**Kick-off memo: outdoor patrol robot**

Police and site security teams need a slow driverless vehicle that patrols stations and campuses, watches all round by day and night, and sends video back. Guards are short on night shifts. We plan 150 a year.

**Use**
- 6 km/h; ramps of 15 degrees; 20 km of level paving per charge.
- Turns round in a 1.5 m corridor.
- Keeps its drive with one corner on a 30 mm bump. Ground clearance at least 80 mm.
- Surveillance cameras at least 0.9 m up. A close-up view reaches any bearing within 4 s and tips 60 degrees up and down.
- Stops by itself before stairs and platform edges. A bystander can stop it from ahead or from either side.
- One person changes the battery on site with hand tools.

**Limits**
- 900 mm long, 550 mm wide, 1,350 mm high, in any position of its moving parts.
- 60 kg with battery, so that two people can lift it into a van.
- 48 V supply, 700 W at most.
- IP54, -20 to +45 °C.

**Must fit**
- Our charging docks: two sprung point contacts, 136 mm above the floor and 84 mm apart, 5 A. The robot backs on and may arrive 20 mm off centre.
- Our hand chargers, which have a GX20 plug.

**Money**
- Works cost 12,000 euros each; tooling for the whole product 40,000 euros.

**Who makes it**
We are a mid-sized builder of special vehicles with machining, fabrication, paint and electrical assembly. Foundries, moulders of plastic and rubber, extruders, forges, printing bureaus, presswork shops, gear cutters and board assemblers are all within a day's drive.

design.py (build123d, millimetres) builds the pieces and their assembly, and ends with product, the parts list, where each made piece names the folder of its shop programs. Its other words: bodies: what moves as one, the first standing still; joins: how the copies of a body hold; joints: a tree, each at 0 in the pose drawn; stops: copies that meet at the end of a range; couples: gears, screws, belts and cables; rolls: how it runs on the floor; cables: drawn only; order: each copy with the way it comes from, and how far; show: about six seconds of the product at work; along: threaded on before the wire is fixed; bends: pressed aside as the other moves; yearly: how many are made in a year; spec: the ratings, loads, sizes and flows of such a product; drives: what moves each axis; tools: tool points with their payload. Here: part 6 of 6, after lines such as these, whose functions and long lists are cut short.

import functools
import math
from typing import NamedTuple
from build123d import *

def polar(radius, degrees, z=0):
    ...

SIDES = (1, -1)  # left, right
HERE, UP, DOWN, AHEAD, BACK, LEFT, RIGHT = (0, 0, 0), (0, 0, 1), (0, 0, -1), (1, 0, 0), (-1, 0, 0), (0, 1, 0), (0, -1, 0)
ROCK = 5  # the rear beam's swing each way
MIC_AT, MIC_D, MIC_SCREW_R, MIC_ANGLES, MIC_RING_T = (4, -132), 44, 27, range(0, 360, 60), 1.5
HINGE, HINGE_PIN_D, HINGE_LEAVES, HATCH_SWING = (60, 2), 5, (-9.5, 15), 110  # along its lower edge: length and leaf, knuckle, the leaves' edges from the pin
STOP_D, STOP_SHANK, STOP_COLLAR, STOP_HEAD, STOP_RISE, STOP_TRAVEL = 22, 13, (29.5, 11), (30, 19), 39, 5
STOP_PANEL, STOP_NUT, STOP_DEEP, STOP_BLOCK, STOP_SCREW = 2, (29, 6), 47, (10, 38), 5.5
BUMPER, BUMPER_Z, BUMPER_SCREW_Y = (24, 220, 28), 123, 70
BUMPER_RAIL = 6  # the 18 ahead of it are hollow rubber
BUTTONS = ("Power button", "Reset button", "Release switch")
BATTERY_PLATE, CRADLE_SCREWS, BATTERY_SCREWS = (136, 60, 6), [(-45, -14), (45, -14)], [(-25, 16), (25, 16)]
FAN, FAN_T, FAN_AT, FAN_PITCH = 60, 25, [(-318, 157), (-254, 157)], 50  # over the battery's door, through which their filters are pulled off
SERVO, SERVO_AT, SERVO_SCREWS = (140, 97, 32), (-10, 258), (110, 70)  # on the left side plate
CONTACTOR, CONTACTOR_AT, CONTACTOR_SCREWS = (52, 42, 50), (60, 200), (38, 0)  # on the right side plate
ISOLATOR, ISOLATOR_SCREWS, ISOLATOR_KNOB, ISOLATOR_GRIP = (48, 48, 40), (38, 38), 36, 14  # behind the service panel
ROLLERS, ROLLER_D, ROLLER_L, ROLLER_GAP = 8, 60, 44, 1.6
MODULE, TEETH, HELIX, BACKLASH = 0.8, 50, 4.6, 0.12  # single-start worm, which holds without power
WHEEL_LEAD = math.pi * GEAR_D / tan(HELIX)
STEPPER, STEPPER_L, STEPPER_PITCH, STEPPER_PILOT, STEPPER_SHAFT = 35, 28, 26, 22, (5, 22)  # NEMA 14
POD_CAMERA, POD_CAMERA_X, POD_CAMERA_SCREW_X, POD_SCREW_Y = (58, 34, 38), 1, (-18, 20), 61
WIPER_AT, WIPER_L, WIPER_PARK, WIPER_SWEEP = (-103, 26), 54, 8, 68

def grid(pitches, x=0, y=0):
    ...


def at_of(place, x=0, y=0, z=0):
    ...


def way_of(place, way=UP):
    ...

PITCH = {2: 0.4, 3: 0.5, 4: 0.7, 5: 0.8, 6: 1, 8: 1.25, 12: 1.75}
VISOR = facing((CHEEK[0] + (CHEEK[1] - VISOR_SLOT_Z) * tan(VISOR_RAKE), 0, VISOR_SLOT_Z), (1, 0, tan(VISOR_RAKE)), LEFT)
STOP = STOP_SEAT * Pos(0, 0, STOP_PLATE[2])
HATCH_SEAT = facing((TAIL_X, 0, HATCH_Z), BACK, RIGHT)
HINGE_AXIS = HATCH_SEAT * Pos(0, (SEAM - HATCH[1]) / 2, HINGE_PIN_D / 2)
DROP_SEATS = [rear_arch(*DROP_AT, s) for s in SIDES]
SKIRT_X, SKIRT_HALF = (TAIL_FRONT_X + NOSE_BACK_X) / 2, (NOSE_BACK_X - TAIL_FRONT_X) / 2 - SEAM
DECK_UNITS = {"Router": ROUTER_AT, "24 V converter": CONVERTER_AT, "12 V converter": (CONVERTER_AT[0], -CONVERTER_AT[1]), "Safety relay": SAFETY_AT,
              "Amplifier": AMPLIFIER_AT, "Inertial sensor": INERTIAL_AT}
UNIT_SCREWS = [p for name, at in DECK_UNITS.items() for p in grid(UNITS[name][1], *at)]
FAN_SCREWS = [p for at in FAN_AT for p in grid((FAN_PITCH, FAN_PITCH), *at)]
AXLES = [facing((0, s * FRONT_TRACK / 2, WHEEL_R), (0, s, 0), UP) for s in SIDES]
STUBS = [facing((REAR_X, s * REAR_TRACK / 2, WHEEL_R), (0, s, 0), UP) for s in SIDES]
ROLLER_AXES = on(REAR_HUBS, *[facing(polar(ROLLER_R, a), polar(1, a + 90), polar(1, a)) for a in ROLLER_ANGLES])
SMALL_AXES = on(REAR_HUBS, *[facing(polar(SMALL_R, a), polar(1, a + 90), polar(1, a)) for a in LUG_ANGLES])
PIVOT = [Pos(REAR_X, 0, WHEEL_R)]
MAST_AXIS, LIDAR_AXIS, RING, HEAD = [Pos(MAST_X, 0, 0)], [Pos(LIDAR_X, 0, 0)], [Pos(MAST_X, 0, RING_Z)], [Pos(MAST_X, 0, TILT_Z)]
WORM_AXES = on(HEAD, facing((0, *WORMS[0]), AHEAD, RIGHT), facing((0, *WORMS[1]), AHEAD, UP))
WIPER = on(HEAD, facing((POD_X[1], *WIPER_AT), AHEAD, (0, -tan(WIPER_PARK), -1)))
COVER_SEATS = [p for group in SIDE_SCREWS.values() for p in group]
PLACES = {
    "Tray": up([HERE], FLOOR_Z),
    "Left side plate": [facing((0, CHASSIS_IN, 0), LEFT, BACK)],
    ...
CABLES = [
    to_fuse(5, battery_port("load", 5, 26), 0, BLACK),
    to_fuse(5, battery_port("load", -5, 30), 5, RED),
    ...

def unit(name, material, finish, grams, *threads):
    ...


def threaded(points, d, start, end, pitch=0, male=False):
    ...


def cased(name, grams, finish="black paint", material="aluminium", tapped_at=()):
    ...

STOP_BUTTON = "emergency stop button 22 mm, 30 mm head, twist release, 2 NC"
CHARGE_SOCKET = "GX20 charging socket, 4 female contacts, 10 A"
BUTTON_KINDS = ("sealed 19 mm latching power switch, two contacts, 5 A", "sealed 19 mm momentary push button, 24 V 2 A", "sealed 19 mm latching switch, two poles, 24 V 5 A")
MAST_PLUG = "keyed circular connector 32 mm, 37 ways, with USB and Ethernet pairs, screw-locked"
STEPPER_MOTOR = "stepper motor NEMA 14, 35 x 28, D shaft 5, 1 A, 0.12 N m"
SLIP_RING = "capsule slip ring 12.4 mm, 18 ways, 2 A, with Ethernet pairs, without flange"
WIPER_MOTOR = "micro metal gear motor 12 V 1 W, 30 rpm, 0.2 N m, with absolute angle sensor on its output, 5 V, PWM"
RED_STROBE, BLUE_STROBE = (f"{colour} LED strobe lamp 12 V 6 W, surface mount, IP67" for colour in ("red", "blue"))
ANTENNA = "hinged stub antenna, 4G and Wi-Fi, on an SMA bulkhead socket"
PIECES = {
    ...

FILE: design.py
    "Battery": unit("lithium battery pack 48 V 18 Ah, IP65, with handle, protection board (BMS), thermistor and on/off input", "aluminium", "#24457a plastic", 7500,
                    [{"male": False, "d": 6, "pitch": PITCH[6], "from": [x, 0, z], "to": [x, -12, z]} for x, z in BATTERY_SCREWS]),
    "Servo drive": cased("dual servo drive 48 V, 2 x 15 A, 30 A peak, CAN, with soft start, brake outputs, and torque-off, limit and brake-release inputs, IP65", 650,
                         tapped_at=grid(SERVO_SCREWS)),
    "Contactor": cased("sealed DC contactor 48 V 60 A, 24 V coil, with mirror contact", 250, "black plastic", "plastic", grid(CONTACTOR_SCREWS)),
    "Isolator": cased("two-pole battery isolator switch 48 V 100 A, IP67", 150, "red plastic", "plastic", grid(ISOLATOR_SCREWS)),
    "Fuse box": cased("sealed fuse box 58 V with clip-on lid and negative bar; fuses of 40, 30 and 10 A and two of 5 A", 170, "black plastic", "plastic"),
    "Computer": cased("fanless navigation computer 24 V 35 W, with CAN, USB and Ethernet", 1900),
    "Router": cased("4G and Wi-Fi router with four Ethernet ports, 12 V 6 W", 300),
    "24 V converter": cased("DC converter 48 V to 24 V 6 A, fused", 280, "aluminium"),
    "12 V converter": cased("DC converter 48 V to 12 V 8 A, fused", 280, "aluminium"),
    "Safety relay": cased("two-channel safety relay 24 V 3 W, with reset and feedback inputs, and a second output for contact edge and cliff sensors", 260,
                          "yellow plastic", "plastic"),
    "Amplifier": cased("audio amplifier 12 V 10 W", 110),
    "Inertial sensor": cased("inertial sensor, 9 axes, USB 5 V", 60, "red paint"),
    "Fan": cased("fan 60 x 25, 12 V 2 W", 50, "black plastic", "plastic"),
    "Fan filter": unit("fan filter 60 x 60, washable mat in a frame for four magnets", "plastic", "black plastic", 10),
    "Filter magnet": unit("ring magnet 8 x 5 x 2, magnetised along, neodymium", "neodymium magnet", "nickel", 0.45),
    "Contact edge": unit("safety contact edge 28 x 24 x 220 on a 6 mm aluminium rail with steel slot nuts, trips at 3 mm, 8k2", "rubber", "black rubber", 190,
                         threaded([(s * BUMPER_SCREW_Y, 0) for s in SIDES], 5, 0, BUMPER_RAIL)),
    "Drop sensor": unit("infrared time-of-flight sensor 18 x 26, range 1 m, 12 V, RS-485, 10 ms, IP67", "stainless steel 304", "stainless steel", 25),
    "Cliff sensor": unit("infrared time-of-flight sensor 18 x 50, range 2 m, 24 V, switching output and RS-485, 10 ms", "stainless steel 304", "stainless steel", 45),
    "Sonar": unit("ultrasonic sensor 18 mm in its white rubber sleeve, 12 V, RS-485", "rubber", "white plastic", 15),
    "Charge socket": unit(CHARGE_SOCKET, "zinc", "nickel", 19, threaded([HERE], 20, 0, 13, 1, True)),
    "Charge socket nut": unit(CHARGE_SOCKET, "brass", "nickel", 2.4, threaded([HERE], 20, 0, 2, 1)),
    **{name: unit(kind, "stainless steel 304", "stainless steel", 25, threaded([HERE], 19, 0, -16, 1, True)) for name, kind in zip(BUTTONS, BUTTON_KINDS)},
    **{f"{name} nut": unit(kind, "brass", "nickel", 4.2, threaded([HERE], 19, 0, 3, 1)) for name, kind in zip(BUTTONS, BUTTON_KINDS)},
    "Mast plug": unit(MAST_PLUG, "plastic", "black plastic", 35),
    "Mast receptacle": unit(MAST_PLUG, "plastic", "black plastic", 35),
    "Stop plate": unit("yellow backing disc 40 x 22.5 x 1", "plastic", "yellow plastic", 1),
    "Stop button body": unit(STOP_BUTTON, "PA6", "black plastic", 14, threaded([HERE], STOP_D, -STOP_SHANK, -0.5, 1.5, True)),
    "Stop button contacts": unit(STOP_BUTTON, "PA6", "grey plastic", 28),
    "Stop button head": unit(STOP_BUTTON, "PA6", "red plastic", 9),
    "Stop button nut": unit(STOP_BUTTON, "PA6", "grey plastic", 4, threaded([HERE], STOP_D, -STOP_PANEL - STOP_NUT[1], -STOP_PANEL, 1.5)),
    "Screen": unit("bar display module 11 inch, 12 V 6 W", "steel", "black plastic", 480),
    "Stereo camera": unit("stereo camera with two LED headlamps, 12 V 8 W", "aluminium", "black paint", 200),
    "Microphone": unit("weatherproof microphone, flush mount, USB 5 V", "plastic", "white plastic", 60, threaded([polar(MIC_SCREW_R, a) for a in MIC_ANGLES], 3, 0, -7)),
    "Air sensor": unit("temperature, humidity and gas sensor, 12 V, RS-485", "plastic", "black plastic", 20),
    "Speaker": unit("waterproof speaker 52 mm, 4 ohm 10 W", "steel", "black paint", 140),
    "Red strobe base": unit(RED_STROBE, "aluminium", "aluminium", 170),
    "Red strobe lens": unit(RED_STROBE, "PC", "#b3202a plastic", 70),
    "Blue strobe base": unit(BLUE_STROBE, "aluminium", "aluminium", 170),
    "Blue strobe lens": unit(BLUE_STROBE, "PC", "#1c62c4 plastic", 70),
    "Antenna": unit(ANTENNA, "plastic", "black plastic", 12, threaded([HERE], 6.35, 0, -11, 0.7, True)),
    "Antenna nut": unit(ANTENNA, "brass", "brass", 0.5, threaded([HERE], 6.35, 0, 2, 0.7)),
    "Lidar": unit("lidar, 16 lines, 360 degrees, 12 V 9 W, Ethernet, IP67", "aluminium", "#0b0c0e plastic", 520, threaded([HERE], 6, 0, 10)),
    "Ring camera": unit("board camera 38 x 38 with M12 lens, USB 5 V 1 W", "FR4", "black plastic", 18),
    "Ring lamp": unit("infrared LED lamp 16 mm, 12 V 0.25 W", "aluminium", "black plastic", 4),
    "Slip ring case": unit(SLIP_RING, "plastic", "black plastic", 12),
    "Slip ring rotor": unit(SLIP_RING, "plastic", "black plastic", 2),
    "Stepper": unit(STEPPER_MOTOR, "steel", "black paint", 126, threaded(grid((STEPPER_PITCH, STEPPER_PITCH)), 3, 0, -5)),
    "Stepper shaft": unit(STEPPER_MOTOR, "steel", "bright steel", 4),
    "Angle magnet": unit("multipole absolute code ring 32 x 23.6 x 2, poles 1.3, ferrite on a steel carrier", "steel", "black paint", 4.5),
    "Angle sensor": unit("read head for a multipole absolute code ring, gap 0.5, 14 bit, 5 V, PWM output", "plastic", "black plastic", 1),
    "Zoom camera": unit("zoom block camera, 10 x, Ethernet, 12 V 3 W", "aluminium", "black paint", 140, threaded([(x, 0) for x in POD_CAMERA_SCREW_X], 3, 0, 7)),
    "Thermal camera": unit("thermal camera core with lens, Ethernet, 12 V 2 W", "aluminium", "black paint", 110, threaded([(x, 0) for x in POD_CAMERA_SCREW_X], 3, 0, 7)),
    "Glass window": unit("coated glass window 42 x 2.5", "glass", "#14171c plastic", 9),
    "Germanium window": unit("germanium window 42 x 2.5", "glass", "#14171c plastic", 18),
    "Wiper motor": unit(WIPER_MOTOR, "steel", "zinc steel", 12),
    "Wiper shaft": unit(WIPER_MOTOR, "steel", "bright steel", 1),
    "Wiper arm": unit("camera wiper arm 54 mm with rubber blade, for a 3 mm D shaft", "rubber", "black rubber", 3),
}


# ---- Bodies, joins and joints

def each(*names):
    return [f"{name}-{k + 1}" for name in names for k in range(len(PLACES[name]))]


def share(k, of, *names):
    """The copies that belong to one of several like assemblies."""
    return [copy for name in names for copy in each(name)[k * len(PLACES[name]) // of:(k + 1) * len(PLACES[name]) // of]]


def joined(kind, *pairs):
    """Joins each copy of the first to its own copy of the second; a name with a number is one copy."""
    joins = []
    for pair in pairs:
        many, few = (each(name) if name in PLACES else [name] for name in pair)
        joins += [[copy, few[k * len(few) // len(many)], kind] for k, copy in enumerate(many)]
    return joins


HANDS, HEAD_AXES = ("left", "right"), ("pan", "tilt")
BODIES = {
    "frame": each("Tray"),
    **{f"{hand} wheel": share(k, 2, "Hub shell", "Magnet ring", "Encoder disc", "Tyre", "Hub cover", "Hub O-ring", "Hub seal", "Brake armature", "Armature screw",
                              "Armature seal", "Hub cover screw", "Hub bearing outer ring") + share(k, 4, "Wheel trim", "Trim screw") for k, hand in enumerate(HANDS)},
    "beam": each("Beam", "Pivot bush", "Stub axle", "Stub screw", "Rear bearing inner ring", "Hub spacer", "Stub nut"),
    **{f"{hand} rear wheel": share(k, 2, "Inner hub half", "Outer hub half", "Hub half screw", "Rear bearing outer ring", "Roller pin", "Roller bearing inner ring",
                                   "Roller spacer", "Small roller pin") + share(k + 2, 4, "Wheel trim", "Trim screw") for k, hand in enumerate(HANDS)},
    **{f"roller {k + 1}": share(k, 2 * ROLLERS, "Roller core", "Roller tread", "Roller bearing outer ring") for k in range(2 * ROLLERS)},
    **{f"small roller {k + 1}": share(k, 2 * ROLLERS, "Small roller core", "Small roller tread") for k in range(2 * ROLLERS)},
    "head": each("Gear case", "Pan hub", "Pan bearing outer ring", "Pan seal", "Slip ring rotor", "Head floor", "Floor screw", "Worm bearing outer ring", "Motor plate",
                 "Motor plate screw", "Motor dowel", "Stepper", "Stepper screw", "Angle sensor", "Tilt cup", "Tilt bearing outer ring", "Tilt seal", "Head board standoff",
                 "Head board", "Head board screw", "Head cover", "Head cover screw", "Bearing keeper", "Keeper screw", "Cup set screw", "Floor gasket", "Slot gasket",
                 "Vent membrane", "Head cover seal", "Slip ring fork"),
    **{f"{axis} worm": share(k, 2, "Worm", "Worm set screw", "Worm bearing inner ring", "Worm nut", "Stepper shaft") for k, axis in enumerate(HEAD_AXES)},
    "pods": each("Tilt shaft", "Tilt bearing inner ring", "Left pod", "Right pod", "Pod screw", "Thermal camera", "Zoom camera", "Pod camera screw", "Germanium window",
                 "Glass window", "Left sun shield", "Right sun shield", "Shield insert", "Shield screw", "Pod gasket", "Wiper motor", "Wiper seal", "Pod O-ring",
                 "Pod membrane", "Pod screw seal", "Pod camera seal")
    + share(1, 2, "Worm wheel", "Wheel set screw", "Angle magnet"),
    "wiper": each("Wiper shaft", "Wiper arm"),
    "stop button": each("Stop button head"),
    "hatch": each("Hatch", "Hinge moving leaf", "Hatch screw", "Hatch nut", "Latch body", "Latch nut"),
    "hatch latch": each("Latch turn", "Latch cam", "Latch screw"),
}

JOINS = [
    # MIG fillet welds in steel; the mast is TIG welded
    *joined("weld", *[(name, plate) for plate in ("Left side plate", "Right side plate") for name in ("Tray", "Front plate", "Rear plate", "Cross member", "Battery cradle")],
            ("Service panel", "Rear plate"), ("Frame post", "Frame foot"),
            ("Frame post", "Cable bridge"), ("Frame rail", "Strobe bar"), ("Frame rail", "Mast plate"),
            *[(f"Frame post-{k + 1}", f"Frame rail-{k % 2 + 1}") for k in range(4)], ("Mast", "Mast socket")),
    # bushes, dowels, seals, the stator, the wiper's arm and the bearings' outer rings
    *joined("press", ("Pivot bush", "Beam"), ("Stator", "Front axle"), ("Hub seal", "Hub cover"), ("Roller bearing outer ring", "Roller core"),
            *[(f"{name} bearing outer ring-{2 * k + i + 1}", f"{seat}-{k + 1}") for name, seats in (("Hub", ("Hub cover", "Hub shell")), ("Rear", ("Inner hub half",)))
              for k in range(2) for i, seat in enumerate(seats)],
            ("Lidar dowel", "Lidar seat"), ("Pan bearing outer ring", "Pan hub"), ("Pan seal", "Pan hub"), ("Motor dowel", "Gear case"),
            ("Tilt bearing outer ring", "Tilt cup"), ("Tilt seal", "Tilt cup"), ("Wiper arm", "Wiper shaft")),
    *joined("press", ("Mast receptacle", "Connector collar"), ("Connector collar", "Mast")),  # a push fit in foam
    *joined("press", ("Tyre", "Hub shell")),  # stretched onto the rim
    *joined("press", ("Dock stud", "Dock strip")),  # and silver-brazed, before the strip is plated
    *joined("press", ("Deck nut", "Deck"), ("Chassis board standoff", "Deck"), ("Cradle nut", "Battery cradle"), ("Front plate nut", "Front plate"),
            ("Rear plate nut", "Rear plate"), ("Fuse box nut", "Left side plate"),
            *[(nut, f"{hand.title()} side plate") for k, hand in enumerate(HANDS) for nut in share(k, 2, "Ledge nut")]),  # clinched: the sheet flows into their grooves
    *joined("stake", ("Strobe nut", "Strobe bar")),
    *joined("press", ("Ring insert", "Ring shell"), ("Cliff insert", "Cliff holder"),
            *[(f"Shield insert-{k + 1}", ("Left pod", "Right pod")[k // 2]) for k in range(4)]),  # knurled and melted in
    *joined("snap", ("Lead clip", "Left side plate"), ("Sonar", "Tail"), ("Mast button", "Mast")),
    *[[f"Filter magnet-{k + 1}", other, how] for k in range(len(FAN_SCREWS))
      for other, how in ((f"Fan filter-{k // 4 + 1}", "glue"), (f"Deck nut-{len(COVER_SEATS + UNIT_SCREWS) + k + 1}", "magnet"))],

    *joined("glue", *[(f"Cliff holder-{k + 1}", ("Nose", "Tail")[k // 2]) for k in range(4)], ("Magnet ring", "Hub shell"), ("Encoder disc", "Hub shell"),
            ("Encoder reader", "Stator"), ("Hood clip", "Hood"), ("Nose seal", "Nose"), ("Display glass", "Nose"), ("Visor glass", "Nose"),
            ("Air sensor", "Nose"), ("Speaker", "Nose"), ("Lidar cap", "Lidar"), ("Ring lamp", "Ring shell"), ("Ring pane", "Ring shell"), ("Pan hub", "Gear case"),
            ("Slip ring case", "Pan spindle"), ("Germanium window", "Left pod"), ("Glass window", "Right pod"), ("Wiper motor", "Right pod"), ("Ring seal", "Ring shell"),
            ("Angle sensor", "Gear case"), ("Angle magnet-1", "Worm wheel-1"), ("Angle magnet-2", "Tilt shaft"), ("Slot gasket", "Gear case"), ("Vent membrane", "Head cover"),
            ("Slip ring fork", "Slip ring rotor"), ("Wiper seal", "Right pod"), ("Pod membrane-1", "Left pod"), ("Pod membrane-2", "Right pod"),
            ("Air membrane", "Nose"), ("Axle potting", "Front axle"), ("Mast disc", "Mast button")),
    *joined("overmould", ("Roller tread", "Roller core"), ("Small roller tread", "Small roller core")),
    *joined("tie", ("Cable tie", "Cable bridge")),  # through its two slots and round the harness
]


def hinge(name, base, place, axis=None, **more):
    return {"name": name, "type": "hinge", "on": base, "moves": name, "at": at_of(place), "axis": axis or way_of(place), **more}


JOINTS = [
    *[hinge(f"{hand} wheel", "frame", place, LEFT) for hand, place in zip(HANDS, AXLES)],
    hinge("beam", "frame", PIVOT[0], AHEAD, range=[-ROCK, ROCK], holds_by="load"),  # the ground sets it
    *[hinge(f"{hand} rear wheel", "beam", place, LEFT) for hand, place in zip(HANDS, STUBS)],
    *[hinge(f"roller {k + 1}", f"{HANDS[k // ROLLERS]} rear wheel", place) for k, place in enumerate(ROLLER_AXES)],
    *[hinge(f"small roller {k + 1}", f"{HANDS[k // ROLLERS]} rear wheel", place) for k, place in enumerate(SMALL_AXES)],
    hinge("pan", "frame", HEAD[0], moves="head"),
    hinge("tilt", "head", HEAD[0], RIGHT, moves="pods", range=[-90, 90]),
    *[hinge(f"{axis} worm", "head", place) for axis, place in zip(HEAD_AXES, WORM_AXES)],
    hinge("wiper", "pods", WIPER[0], range=[0, WIPER_SWEEP]),
    {"name": "stop button", "type": "slide", "on": "frame", "moves": "stop button", "at": at_of(STOP), "axis": way_of(STOP, DOWN), "range": [0, STOP_TRAVEL],
     "holds_by": each("Stop button head", "Stop button body")},
    hinge("hatch", "frame", HINGE_AXIS, RIGHT, range=[0, HATCH_SWING], after={"hatch latch": 90}, holds_by=each("Hinge moving leaf", "Hinge fixed leaf")),
    hinge("hatch latch", "hatch", HATCH_SEAT, range=[0, 90], holds_by=each("Latch turn", "Latch body")),
]


# ---- Order of assembly

def put(what, way=UP, travel=60, **more):
    return {"put": what if isinstance(what, list) else each(what) if what in PLACES else [what], "from": way, "travel": travel, **more}


def lay(what, *path):
    return {"put": put(what)["put"], "path": path}


def fit(what, travel=45, way=UP):
    """Steps in which each copy comes in along its own axis."""
    steps = {}
    for copy in put(what)["put"]:
        name, number = copy.rsplit("-", 1)
        steps.setdefault(tuple(round(v, 4) + 0 for v in way_of(PLACES[name][int(number) - 1], way)), []).append(copy)
    return [put(group, direction, travel) for direction, group in steps.items()]


def group(name, *steps):
    return {"group": name, "steps": [s for step in steps for s in (step if isinstance(step, list) else [step])]}


def rings(name, k):
    return [f"{name} bearing {part} ring-{k + 1}" for part in ("inner", "outer")]


def hub_drive(k):
    """A press holds axle and rotor in line while the magnets pass over the stator."""
    out, back, own = way_of(AXLES[k]), way_of(AXLES[k], DOWN), lambda *names: share(k, 2, *names)
    return [group(f"rotor {k + 1}", put(own("Hub shell")), put(own("Encoder disc"), back, 70), put(own("Magnet ring"), back, 70),
                  put(rings("Hub", 2 * k + 1), back, 80), put(own("Tyre"), back, 90), put(share(k, 4, "Wheel trim"), out), put(share(k, 4, "Trim screw"), out)),
            group(f"hub lid {k + 1}", put(own("Hub cover")), put(own("Hub seal"), back), put(rings("Hub", 2 * k), out), put(own("Brake armature"), out),
                  put(own("Armature seal"), back), put(own("Armature screw"), back), put(own("Hub O-ring"), out, 20)),
            group(f"hub drive {k + 1}", put(own("Front axle")), put(own("Key"), UP, 20), put(own("Stator"), out, 70), put(own("Stator circlip"), out),
                  put(own("Encoder reader"), out), put(own("Brake body"), back, 160), put(own("Brake circlip"), back, 160), put(own("Hub shim"), out),
                  put(f"@rotor {k + 1}", out, 90), put(f"@hub lid {k + 1}", back, 160), put(own("Hub cover screw"), back), {"put": own("Axle potting"), "in_place": "poured"})]


def roller_wheel(k):
    out, own, numbers = way_of(STUBS[k]), lambda *names: share(k, 2, *names), range(k * ROLLERS, (k + 1) * ROLLERS)
    rollers = [group(f"roller {n + 1}", put(f"Roller core-{n + 1}"), fit(f"Roller tread-{n + 1}"), fit(f"Roller pin-{n + 1}"),
                     fit(rings("Roller", 2 * n)), fit(rings("Roller", 2 * n + 1)), fit(share(n, 2 * ROLLERS, "Roller spacer"))) for n in numbers]
    small = [group(f"small roller {n + 1}", put(f"Small roller core-{n + 1}"), fit(f"Small roller tread-{n + 1}"), fit(f"Small roller pin-{n + 1}")) for n in numbers]
    return [*rollers, *small,
            group(f"inner hub {k + 1}", put(own("Inner hub half")), put(rings("Rear", 2 * k), out)),
            group(f"roller wheel {k + 1}", put(own("Stub axle")), put(f"@inner hub {k + 1}", out, 70), put(own("Hub spacer"), out), put(rings("Rear", 2 * k + 1), out),
                  put(own("Stub nut"), out), [put(f"@{size}roller {n + 1}", out) for size in ("", "small ") for n in numbers], put(own("Outer hub half"), out),
                  fit(own("Hub half screw")), put(share(k + 2, 4, "Wheel trim"), out), put(share(k + 2, 4, "Trim screw"), out))]


def pod(k):
    hand, out, own = HANDS[k].title(), (0, SIDES[k], 0), lambda *names: share(k, 2, *names)
    wiper = [lay(each("Wiper motor", "Wiper shaft"), (-12, 0, 0), (0, 6, 0), (0, 0, 40)), put("Wiper seal", AHEAD), put("Wiper arm", AHEAD)]
    return group(f"{hand} pod", put(f"{hand} pod"), fit(own("Shield insert")), put(("Germanium window", "Glass window")[k], AHEAD),
                 lay(own("Pod membrane"), (0, 0, 3), (5, 0, 0), (0, 0, 90)),
                 put(("Thermal camera", "Zoom camera")[k], UP, 80), put(own("Pod camera seal"), DOWN), fit(own("Pod camera screw")), wiper * k, put(own("Pod gasket")),
                 put(f"{hand} sun shield"), fit(own("Shield screw")))


ORDER = group(
    "robot",
    put("Tray"), put("Left side plate", LEFT), put("Right side plate", RIGHT), put("Front plate", AHEAD), put("Rear plate", BACK), put("Service panel", AHEAD),
    put("Cross member", UP, 180), put("Battery cradle", LEFT, 340), fit("Ledge nut", 15), fit("Front plate nut", 15), fit("Rear plate nut", 15),
    fit("Cradle nut", 15), fit("Fuse box nut", 15), put("Beam buffer", DOWN), fit("Buffer nut"), put("Battery cone", LEFT), fit("Cone nut"),
    fit("Side grommet"), fit("Lead clip"), fit("Fuse box"), fit("Fuse box screw"),
    put("Charge socket", AHEAD, 30), fit("Charge socket nut"), [step for name in BUTTONS for step in fit(name, 70) + fit(f"{name} nut", 35)],
    lay("Isolator", (ISOLATOR_GRIP + 2, 0, 0), (0, 0, 160)), fit("Isolator screw"),
    group("rear beam", put("Beam"), fit("Pivot bush"), put("Clevis"), put("Pivot pin", BACK, 100), fit("Pivot washer"), fit("Pivot nut"), fit("Pivot set screw")),
    put("@rear beam", DOWN, 80), fit("Clevis screw"),
    put("Contact edge", AHEAD), fit("Contact edge screw", 20),
    [group(f"contact {k + 1}", put(f"Dock strip-{k + 1}"), fit(share(k, 2, "Dock stud"))) for k in range(2)],
    group("dock", put("Dock block"), fit("Dock sleeve"), [put(f"@contact {k + 1}", BACK) for k in range(2)], fit("Dock washer"), fit("Dock strip nut"), fit("Dock lug"),
          fit("Dock spring washer"), fit("Dock lug nut")),
    put("@dock", BACK), fit("Dock block screw"),

    # the hub drives are clamped and plugged in while the chassis is still open from above
    # the clamp plates lie on the axles' flats, clear of the saddle: their bolts are tightened evenly and crosswise to 8 N m, and no further
    put("Axle saddle", UP, 240), *[hub_drive(k) + [put(f"@hub drive {k + 1}", (0, side, 0), 200)] for k, side in enumerate(SIDES)],
    put("Clamp plate", UP, 200), fit("Clamp bolt"), [put(name, UP, 160) for name in ("Servo drive", "Contactor")], fit("Side unit screw"),

    group("deck", put("Deck"), fit("Deck nut", 15), put("Chassis board standoff", DOWN, 15), put("Deck grommet")), put("@deck"), fit("Deck screw"),
    fit("Computer mount"), put("Computer"), fit("Computer screw"), put(each(*DECK_UNITS, "Fan")), fit("Deck unit screw"), fit("Fan screw"),
    put("Chassis board"), fit("Chassis board screw"),
    group("mast", put("Mast socket"), put("Mast"), put("Mast gasket", UP, 490)),
    group("upper frame", put("Frame foot-1"), put("Frame foot-2"), put("Frame post"), put("Cable bridge", UP, 80), put("Frame rail"), put("Strobe bar"), put("Mast plate"),
          fit("Strobe nut", 15), put("@mast"), fit("Socket screw")),
    group("mast connector", put(each("Mast receptacle", "Mast plug")), put("Connector collar", DOWN)),
    put("@upper frame", UP, 120), fit("Foot bolt"), put("@mast connector", UP, 200), {"put": each("Cable tie"), "in_place": "tied"},

    [group(f"cliff {n}", put(f"Cliff holder-{n}"), fit(f"Cliff insert-{n}", 15), fit(sensor, way=DOWN), fit(f"Cliff set screw-{n}", 15))
     for n, sensor in enumerate(each("Cliff sensor", "Drop sensor"), 1)],
    group("nose", put("Nose"), fit("Glazing post"), fit("Glazing screw"), fit("Display glass"), fit("Visor glass"), fit("Screen", way=DOWN), fit("Stereo camera", way=DOWN),
          fit("Nose unit screw"), fit("Speaker", way=DOWN), [put(f"@cliff {n}", way_of(VISOR, DOWN), 45) for n in (1, 2)],
          fit("Microphone gasket", way=DOWN), fit("Microphone", way=DOWN), fit("Microphone ring"), fit("Microphone screw"),
          fit("Air membrane"), fit("Air sensor", way=DOWN), fit("Nose seal")),
    put("@nose", AHEAD, 340), fit("Nose sleeve"), fit("Nose screw"),
    group("tail", put("Tail"), fit("Sonar"), fit("Stop plate"), fit(each("Stop button body", "Stop button head")), fit("Stop button nut", way=DOWN),
          fit("Stop button contacts", way=DOWN), [put(f"@cliff {n}", way_of(seat, DOWN), 45) for n, seat in enumerate(DROP_SEATS, 3)]),
    put("@tail", BACK, 320), fit("Tail sleeve"), fit("Tail screw"),
    group("hatch", put("Hatch"), fit(each("Latch body", "Latch turn")), fit("Latch nut"), fit("Latch cam", way=DOWN), fit("Latch screw"),
          fit(each("Hinge fixed leaf", "Hinge moving leaf")), fit("Hatch screw"), fit("Hatch nut")),
    put("@hatch", BACK), fit("Hinge screw"),  # with its latch turned open; it is locked last
    fit(each("Left skirt", "Right skirt"), 120, DOWN), fit("Skirt sleeve"), fit("Skirt screw"),

    *[roller_wheel(k) + [put(f"@roller wheel {k + 1}", (0, side, 0), 180)] for k, side in enumerate(SIDES)], fit("Stub screw"),

    put("Pedestal gasket"), put("Lidar pedestal"), fit("Pedestal screw"),
    group("lidar", put("Lidar seat"), put("Lidar dowel"), put("Lidar O-ring"), put("Lidar"), fit("Lidar screw"), put("Lidar cap")), put("@lidar"), fit("Seat screw", 15),
    group("hood", put("Hood"), [put(f"Hood clip-{k + 1}", (0, -side, 0)) for k, side in enumerate(SIDES)], fit("Antenna"), fit("Antenna nut")),
    put("@hood", UP, 800), fit("Hood sleeve"), fit("Hood screw"), put("Strobe gasket"),
    [put(each(f"{colour} strobe base", f"{colour} strobe lens")) for colour in ("Red", "Blue")],
    fit("Strobe screw seal"), fit("Strobe screw"), put("Mast collar", UP, 490), fit("Collar set screw", 20),
    group("mast button", put("Mast button"), fit("Mast disc", way=DOWN)), put("@mast button", AHEAD),

    group("ring shell", put("Ring shell"), fit("Ring insert"), fit("Ring lamp"), fit("Ring pane"), fit("Ring seal", 80), put("Ring O-ring", DOWN)),
    group("pan hub", put("Pan hub"), put(rings("Pan", 1), DOWN), put("Pan spacer", DOWN), put(rings("Pan", 0), DOWN), put("Pan seal", DOWN)),
    [group(f"{axis} motor", put(share(k, 2, "Stepper", "Stepper shaft")), put(f"Worm-{k + 1}", AHEAD), fit(f"Worm set screw-{k + 1}")) for k, axis in enumerate(HEAD_AXES)],
    group("motor plate", put("Motor plate"), [put(f"@{axis} motor", BACK) for axis in HEAD_AXES], fit("Stepper screw")),
    group("gear case", put("Gear case"), put("@pan hub", DOWN), put("Head floor", DOWN), fit("Floor screw"),
          put("Motor dowel", BACK), put("@motor plate", BACK, 70), fit("Motor plate screw"), [put(rings("Worm", k), AHEAD) for k in range(2)],
          fit("Worm nut"), fit("Bearing keeper"), fit("Keeper screw"), put("Floor gasket", UP, 100)),
    group("tilt shaft", put("Tilt shaft"), put("Angle magnet-2", RIGHT, 100)), group("head cover", put("Head cover"), fit("Vent membrane")),
    [group(f"cup {k + 1}", put(f"Tilt cup-{k + 1}"), put(rings("Tilt", k), (0, -side, 0)), put(f"Tilt seal-{k + 1}", (0, side, 0))) for k, side in enumerate(SIDES)],
    [pod(k) for k in range(2)],
    group("mast top", put("Camera carrier"), put("Pan spindle"), fit("Spindle set screw"), fit("Ring camera post"), fit("Ring camera"), fit("Ring camera screw"),
          put("Ring base", DOWN), fit("Carrier screw"), put("@ring shell", UP, 130), fit("Ring screw"), put("@gear case"),
          put("Worm wheel-1", UP, 90, lead=WHEEL_LEAD, at=at_of(HEAD[0])), fit("Wheel set screw-1"), put("Angle magnet-1", UP, 70), put("Angle sensor-1", UP, 70),
          put(each("Slip ring case", "Slip ring rotor"), UP, 110), lay("Slip ring fork", (0, 0, 20), (5, 0, 0), (0, 0, 60)),
          put("Worm wheel-2", UP, 70), put("@tilt shaft", LEFT, 130), put("Angle sensor-2", UP, 70),
          [put(f"@cup {k + 1}", (0, side, 0)) for k, side in enumerate(SIDES)], fit("Cup set screw"),
          fit("Wheel set screw-2"), fit("Slot gasket"), fit("Head board standoff"), fit("Head board"), fit("Head board screw"),
          # the pods' leads are threaded through the shaft and plugged in before the cover goes on
          fit("Pod O-ring", 20), [put(f"@{hand.title()} pod", (0, side, 0)) for hand, side in zip(HANDS, SIDES)], fit("Pod screw seal"), fit("Pod screw", 40),
          put("@head cover", UP, 110), fit("Head cover seal"), fit("Head cover screw")),
    put("@mast top"), fit("Ring set screw", 15),

    # filters, battery and door go in from the left, with the robot on its wheels and its hood on
    [group(f"filter {k + 1}", put(f"Fan filter-{k + 1}"), put(share(k, 2, "Filter magnet"))) for k in range(2)],
    [lay(f"@filter {k + 1}", (0, 0, -20), (SKIRT_X - x, 11.5, 0), (0, 0, -90), (0, 120, 0)) for k, (x, _) in enumerate(FAN_AT)],
    group("battery", put("Battery"), fit("Battery plate"), fit("Battery screw"), fit("Door post")), put("@battery", LEFT, 440), fit("Cradle screw"),
    put("Battery door", LEFT, 120), fit("Door sleeve"), fit("Door screw"),
)["steps"]

product = {
    "name": "Police patrol security robot",
    "yearly": 150,
    "pieces": PIECES,
    "bodies": BODIES,
    "joins": JOINS,
    "joints": JOINTS,
    "stops": [{"joint": "beam", "at": side * ROCK, "between": ["Beam-1", f"Beam buffer-{k + 1}"]} for k, side in enumerate(SIDES)],
    "couples": [{"follows": f"{axis} worm", "drive": axis, "ratio": -TEETH, "between": share(k, 2, "Worm", "Worm wheel")} for k, axis in enumerate(HEAD_AXES)],
    "drives": [
        *[{"joint": f"{hand} wheel", "by": share(k, 2, "Stator", "Magnet ring"), "rated": 12, "peak": 25, "speed": 750, "brake": True} for k, hand in enumerate(HANDS)],
        # half the stepper's 0.12 N m, through 50 : 1 at 40 %
        *[{"joint": axis, "by": share(k, 2, "Stepper", "Stepper shaft"), "rated": 1.2, "peak": 2, "speed": speed} for k, (axis, speed) in enumerate(zip(HEAD_AXES, (60, 40)))],
        {"joint": "wiper", "by": each("Wiper motor", "Wiper shaft"), "rated": 0.1, "peak": 0.2, "speed": 180},
    ],
    "bends": [["Wiper arm-1", face] for face in each("Right pod", "Glass window")],
    "tools": [{"on": "Zoom camera-1", "at": at_of(PLACES["Glass window"][0]), "payload_kg": 0}],
    "rolls": {"along": AHEAD, "wheels": [*[[f"{hand} wheel", f"Tyre-{k + 1}"] for k, hand in enumerate(HANDS)],
                                         *[[f"{hand} rear wheel", *share(k, 2, "Roller tread", "Small roller tread")] for k, hand in enumerate(HANDS)]]},
    "cables": CABLES,
    "order": ORDER,
    "show": [{"move": {"roll": 400, "pan": 60}, "seconds": 1.5}, {"move": {"pan": -60, "tilt": 45}, "seconds": 2}, {"move": {"tilt": -45, "wiper": WIPER_SWEEP}, "seconds": 2},
             {"move": {"roll": 0, "pan": 0, "tilt": 0, "wiper": 0}, "seconds": 1.5}],
    "spec": {"grams": 60000, "volts": 48, "watts": 700, "ip": 54},
}
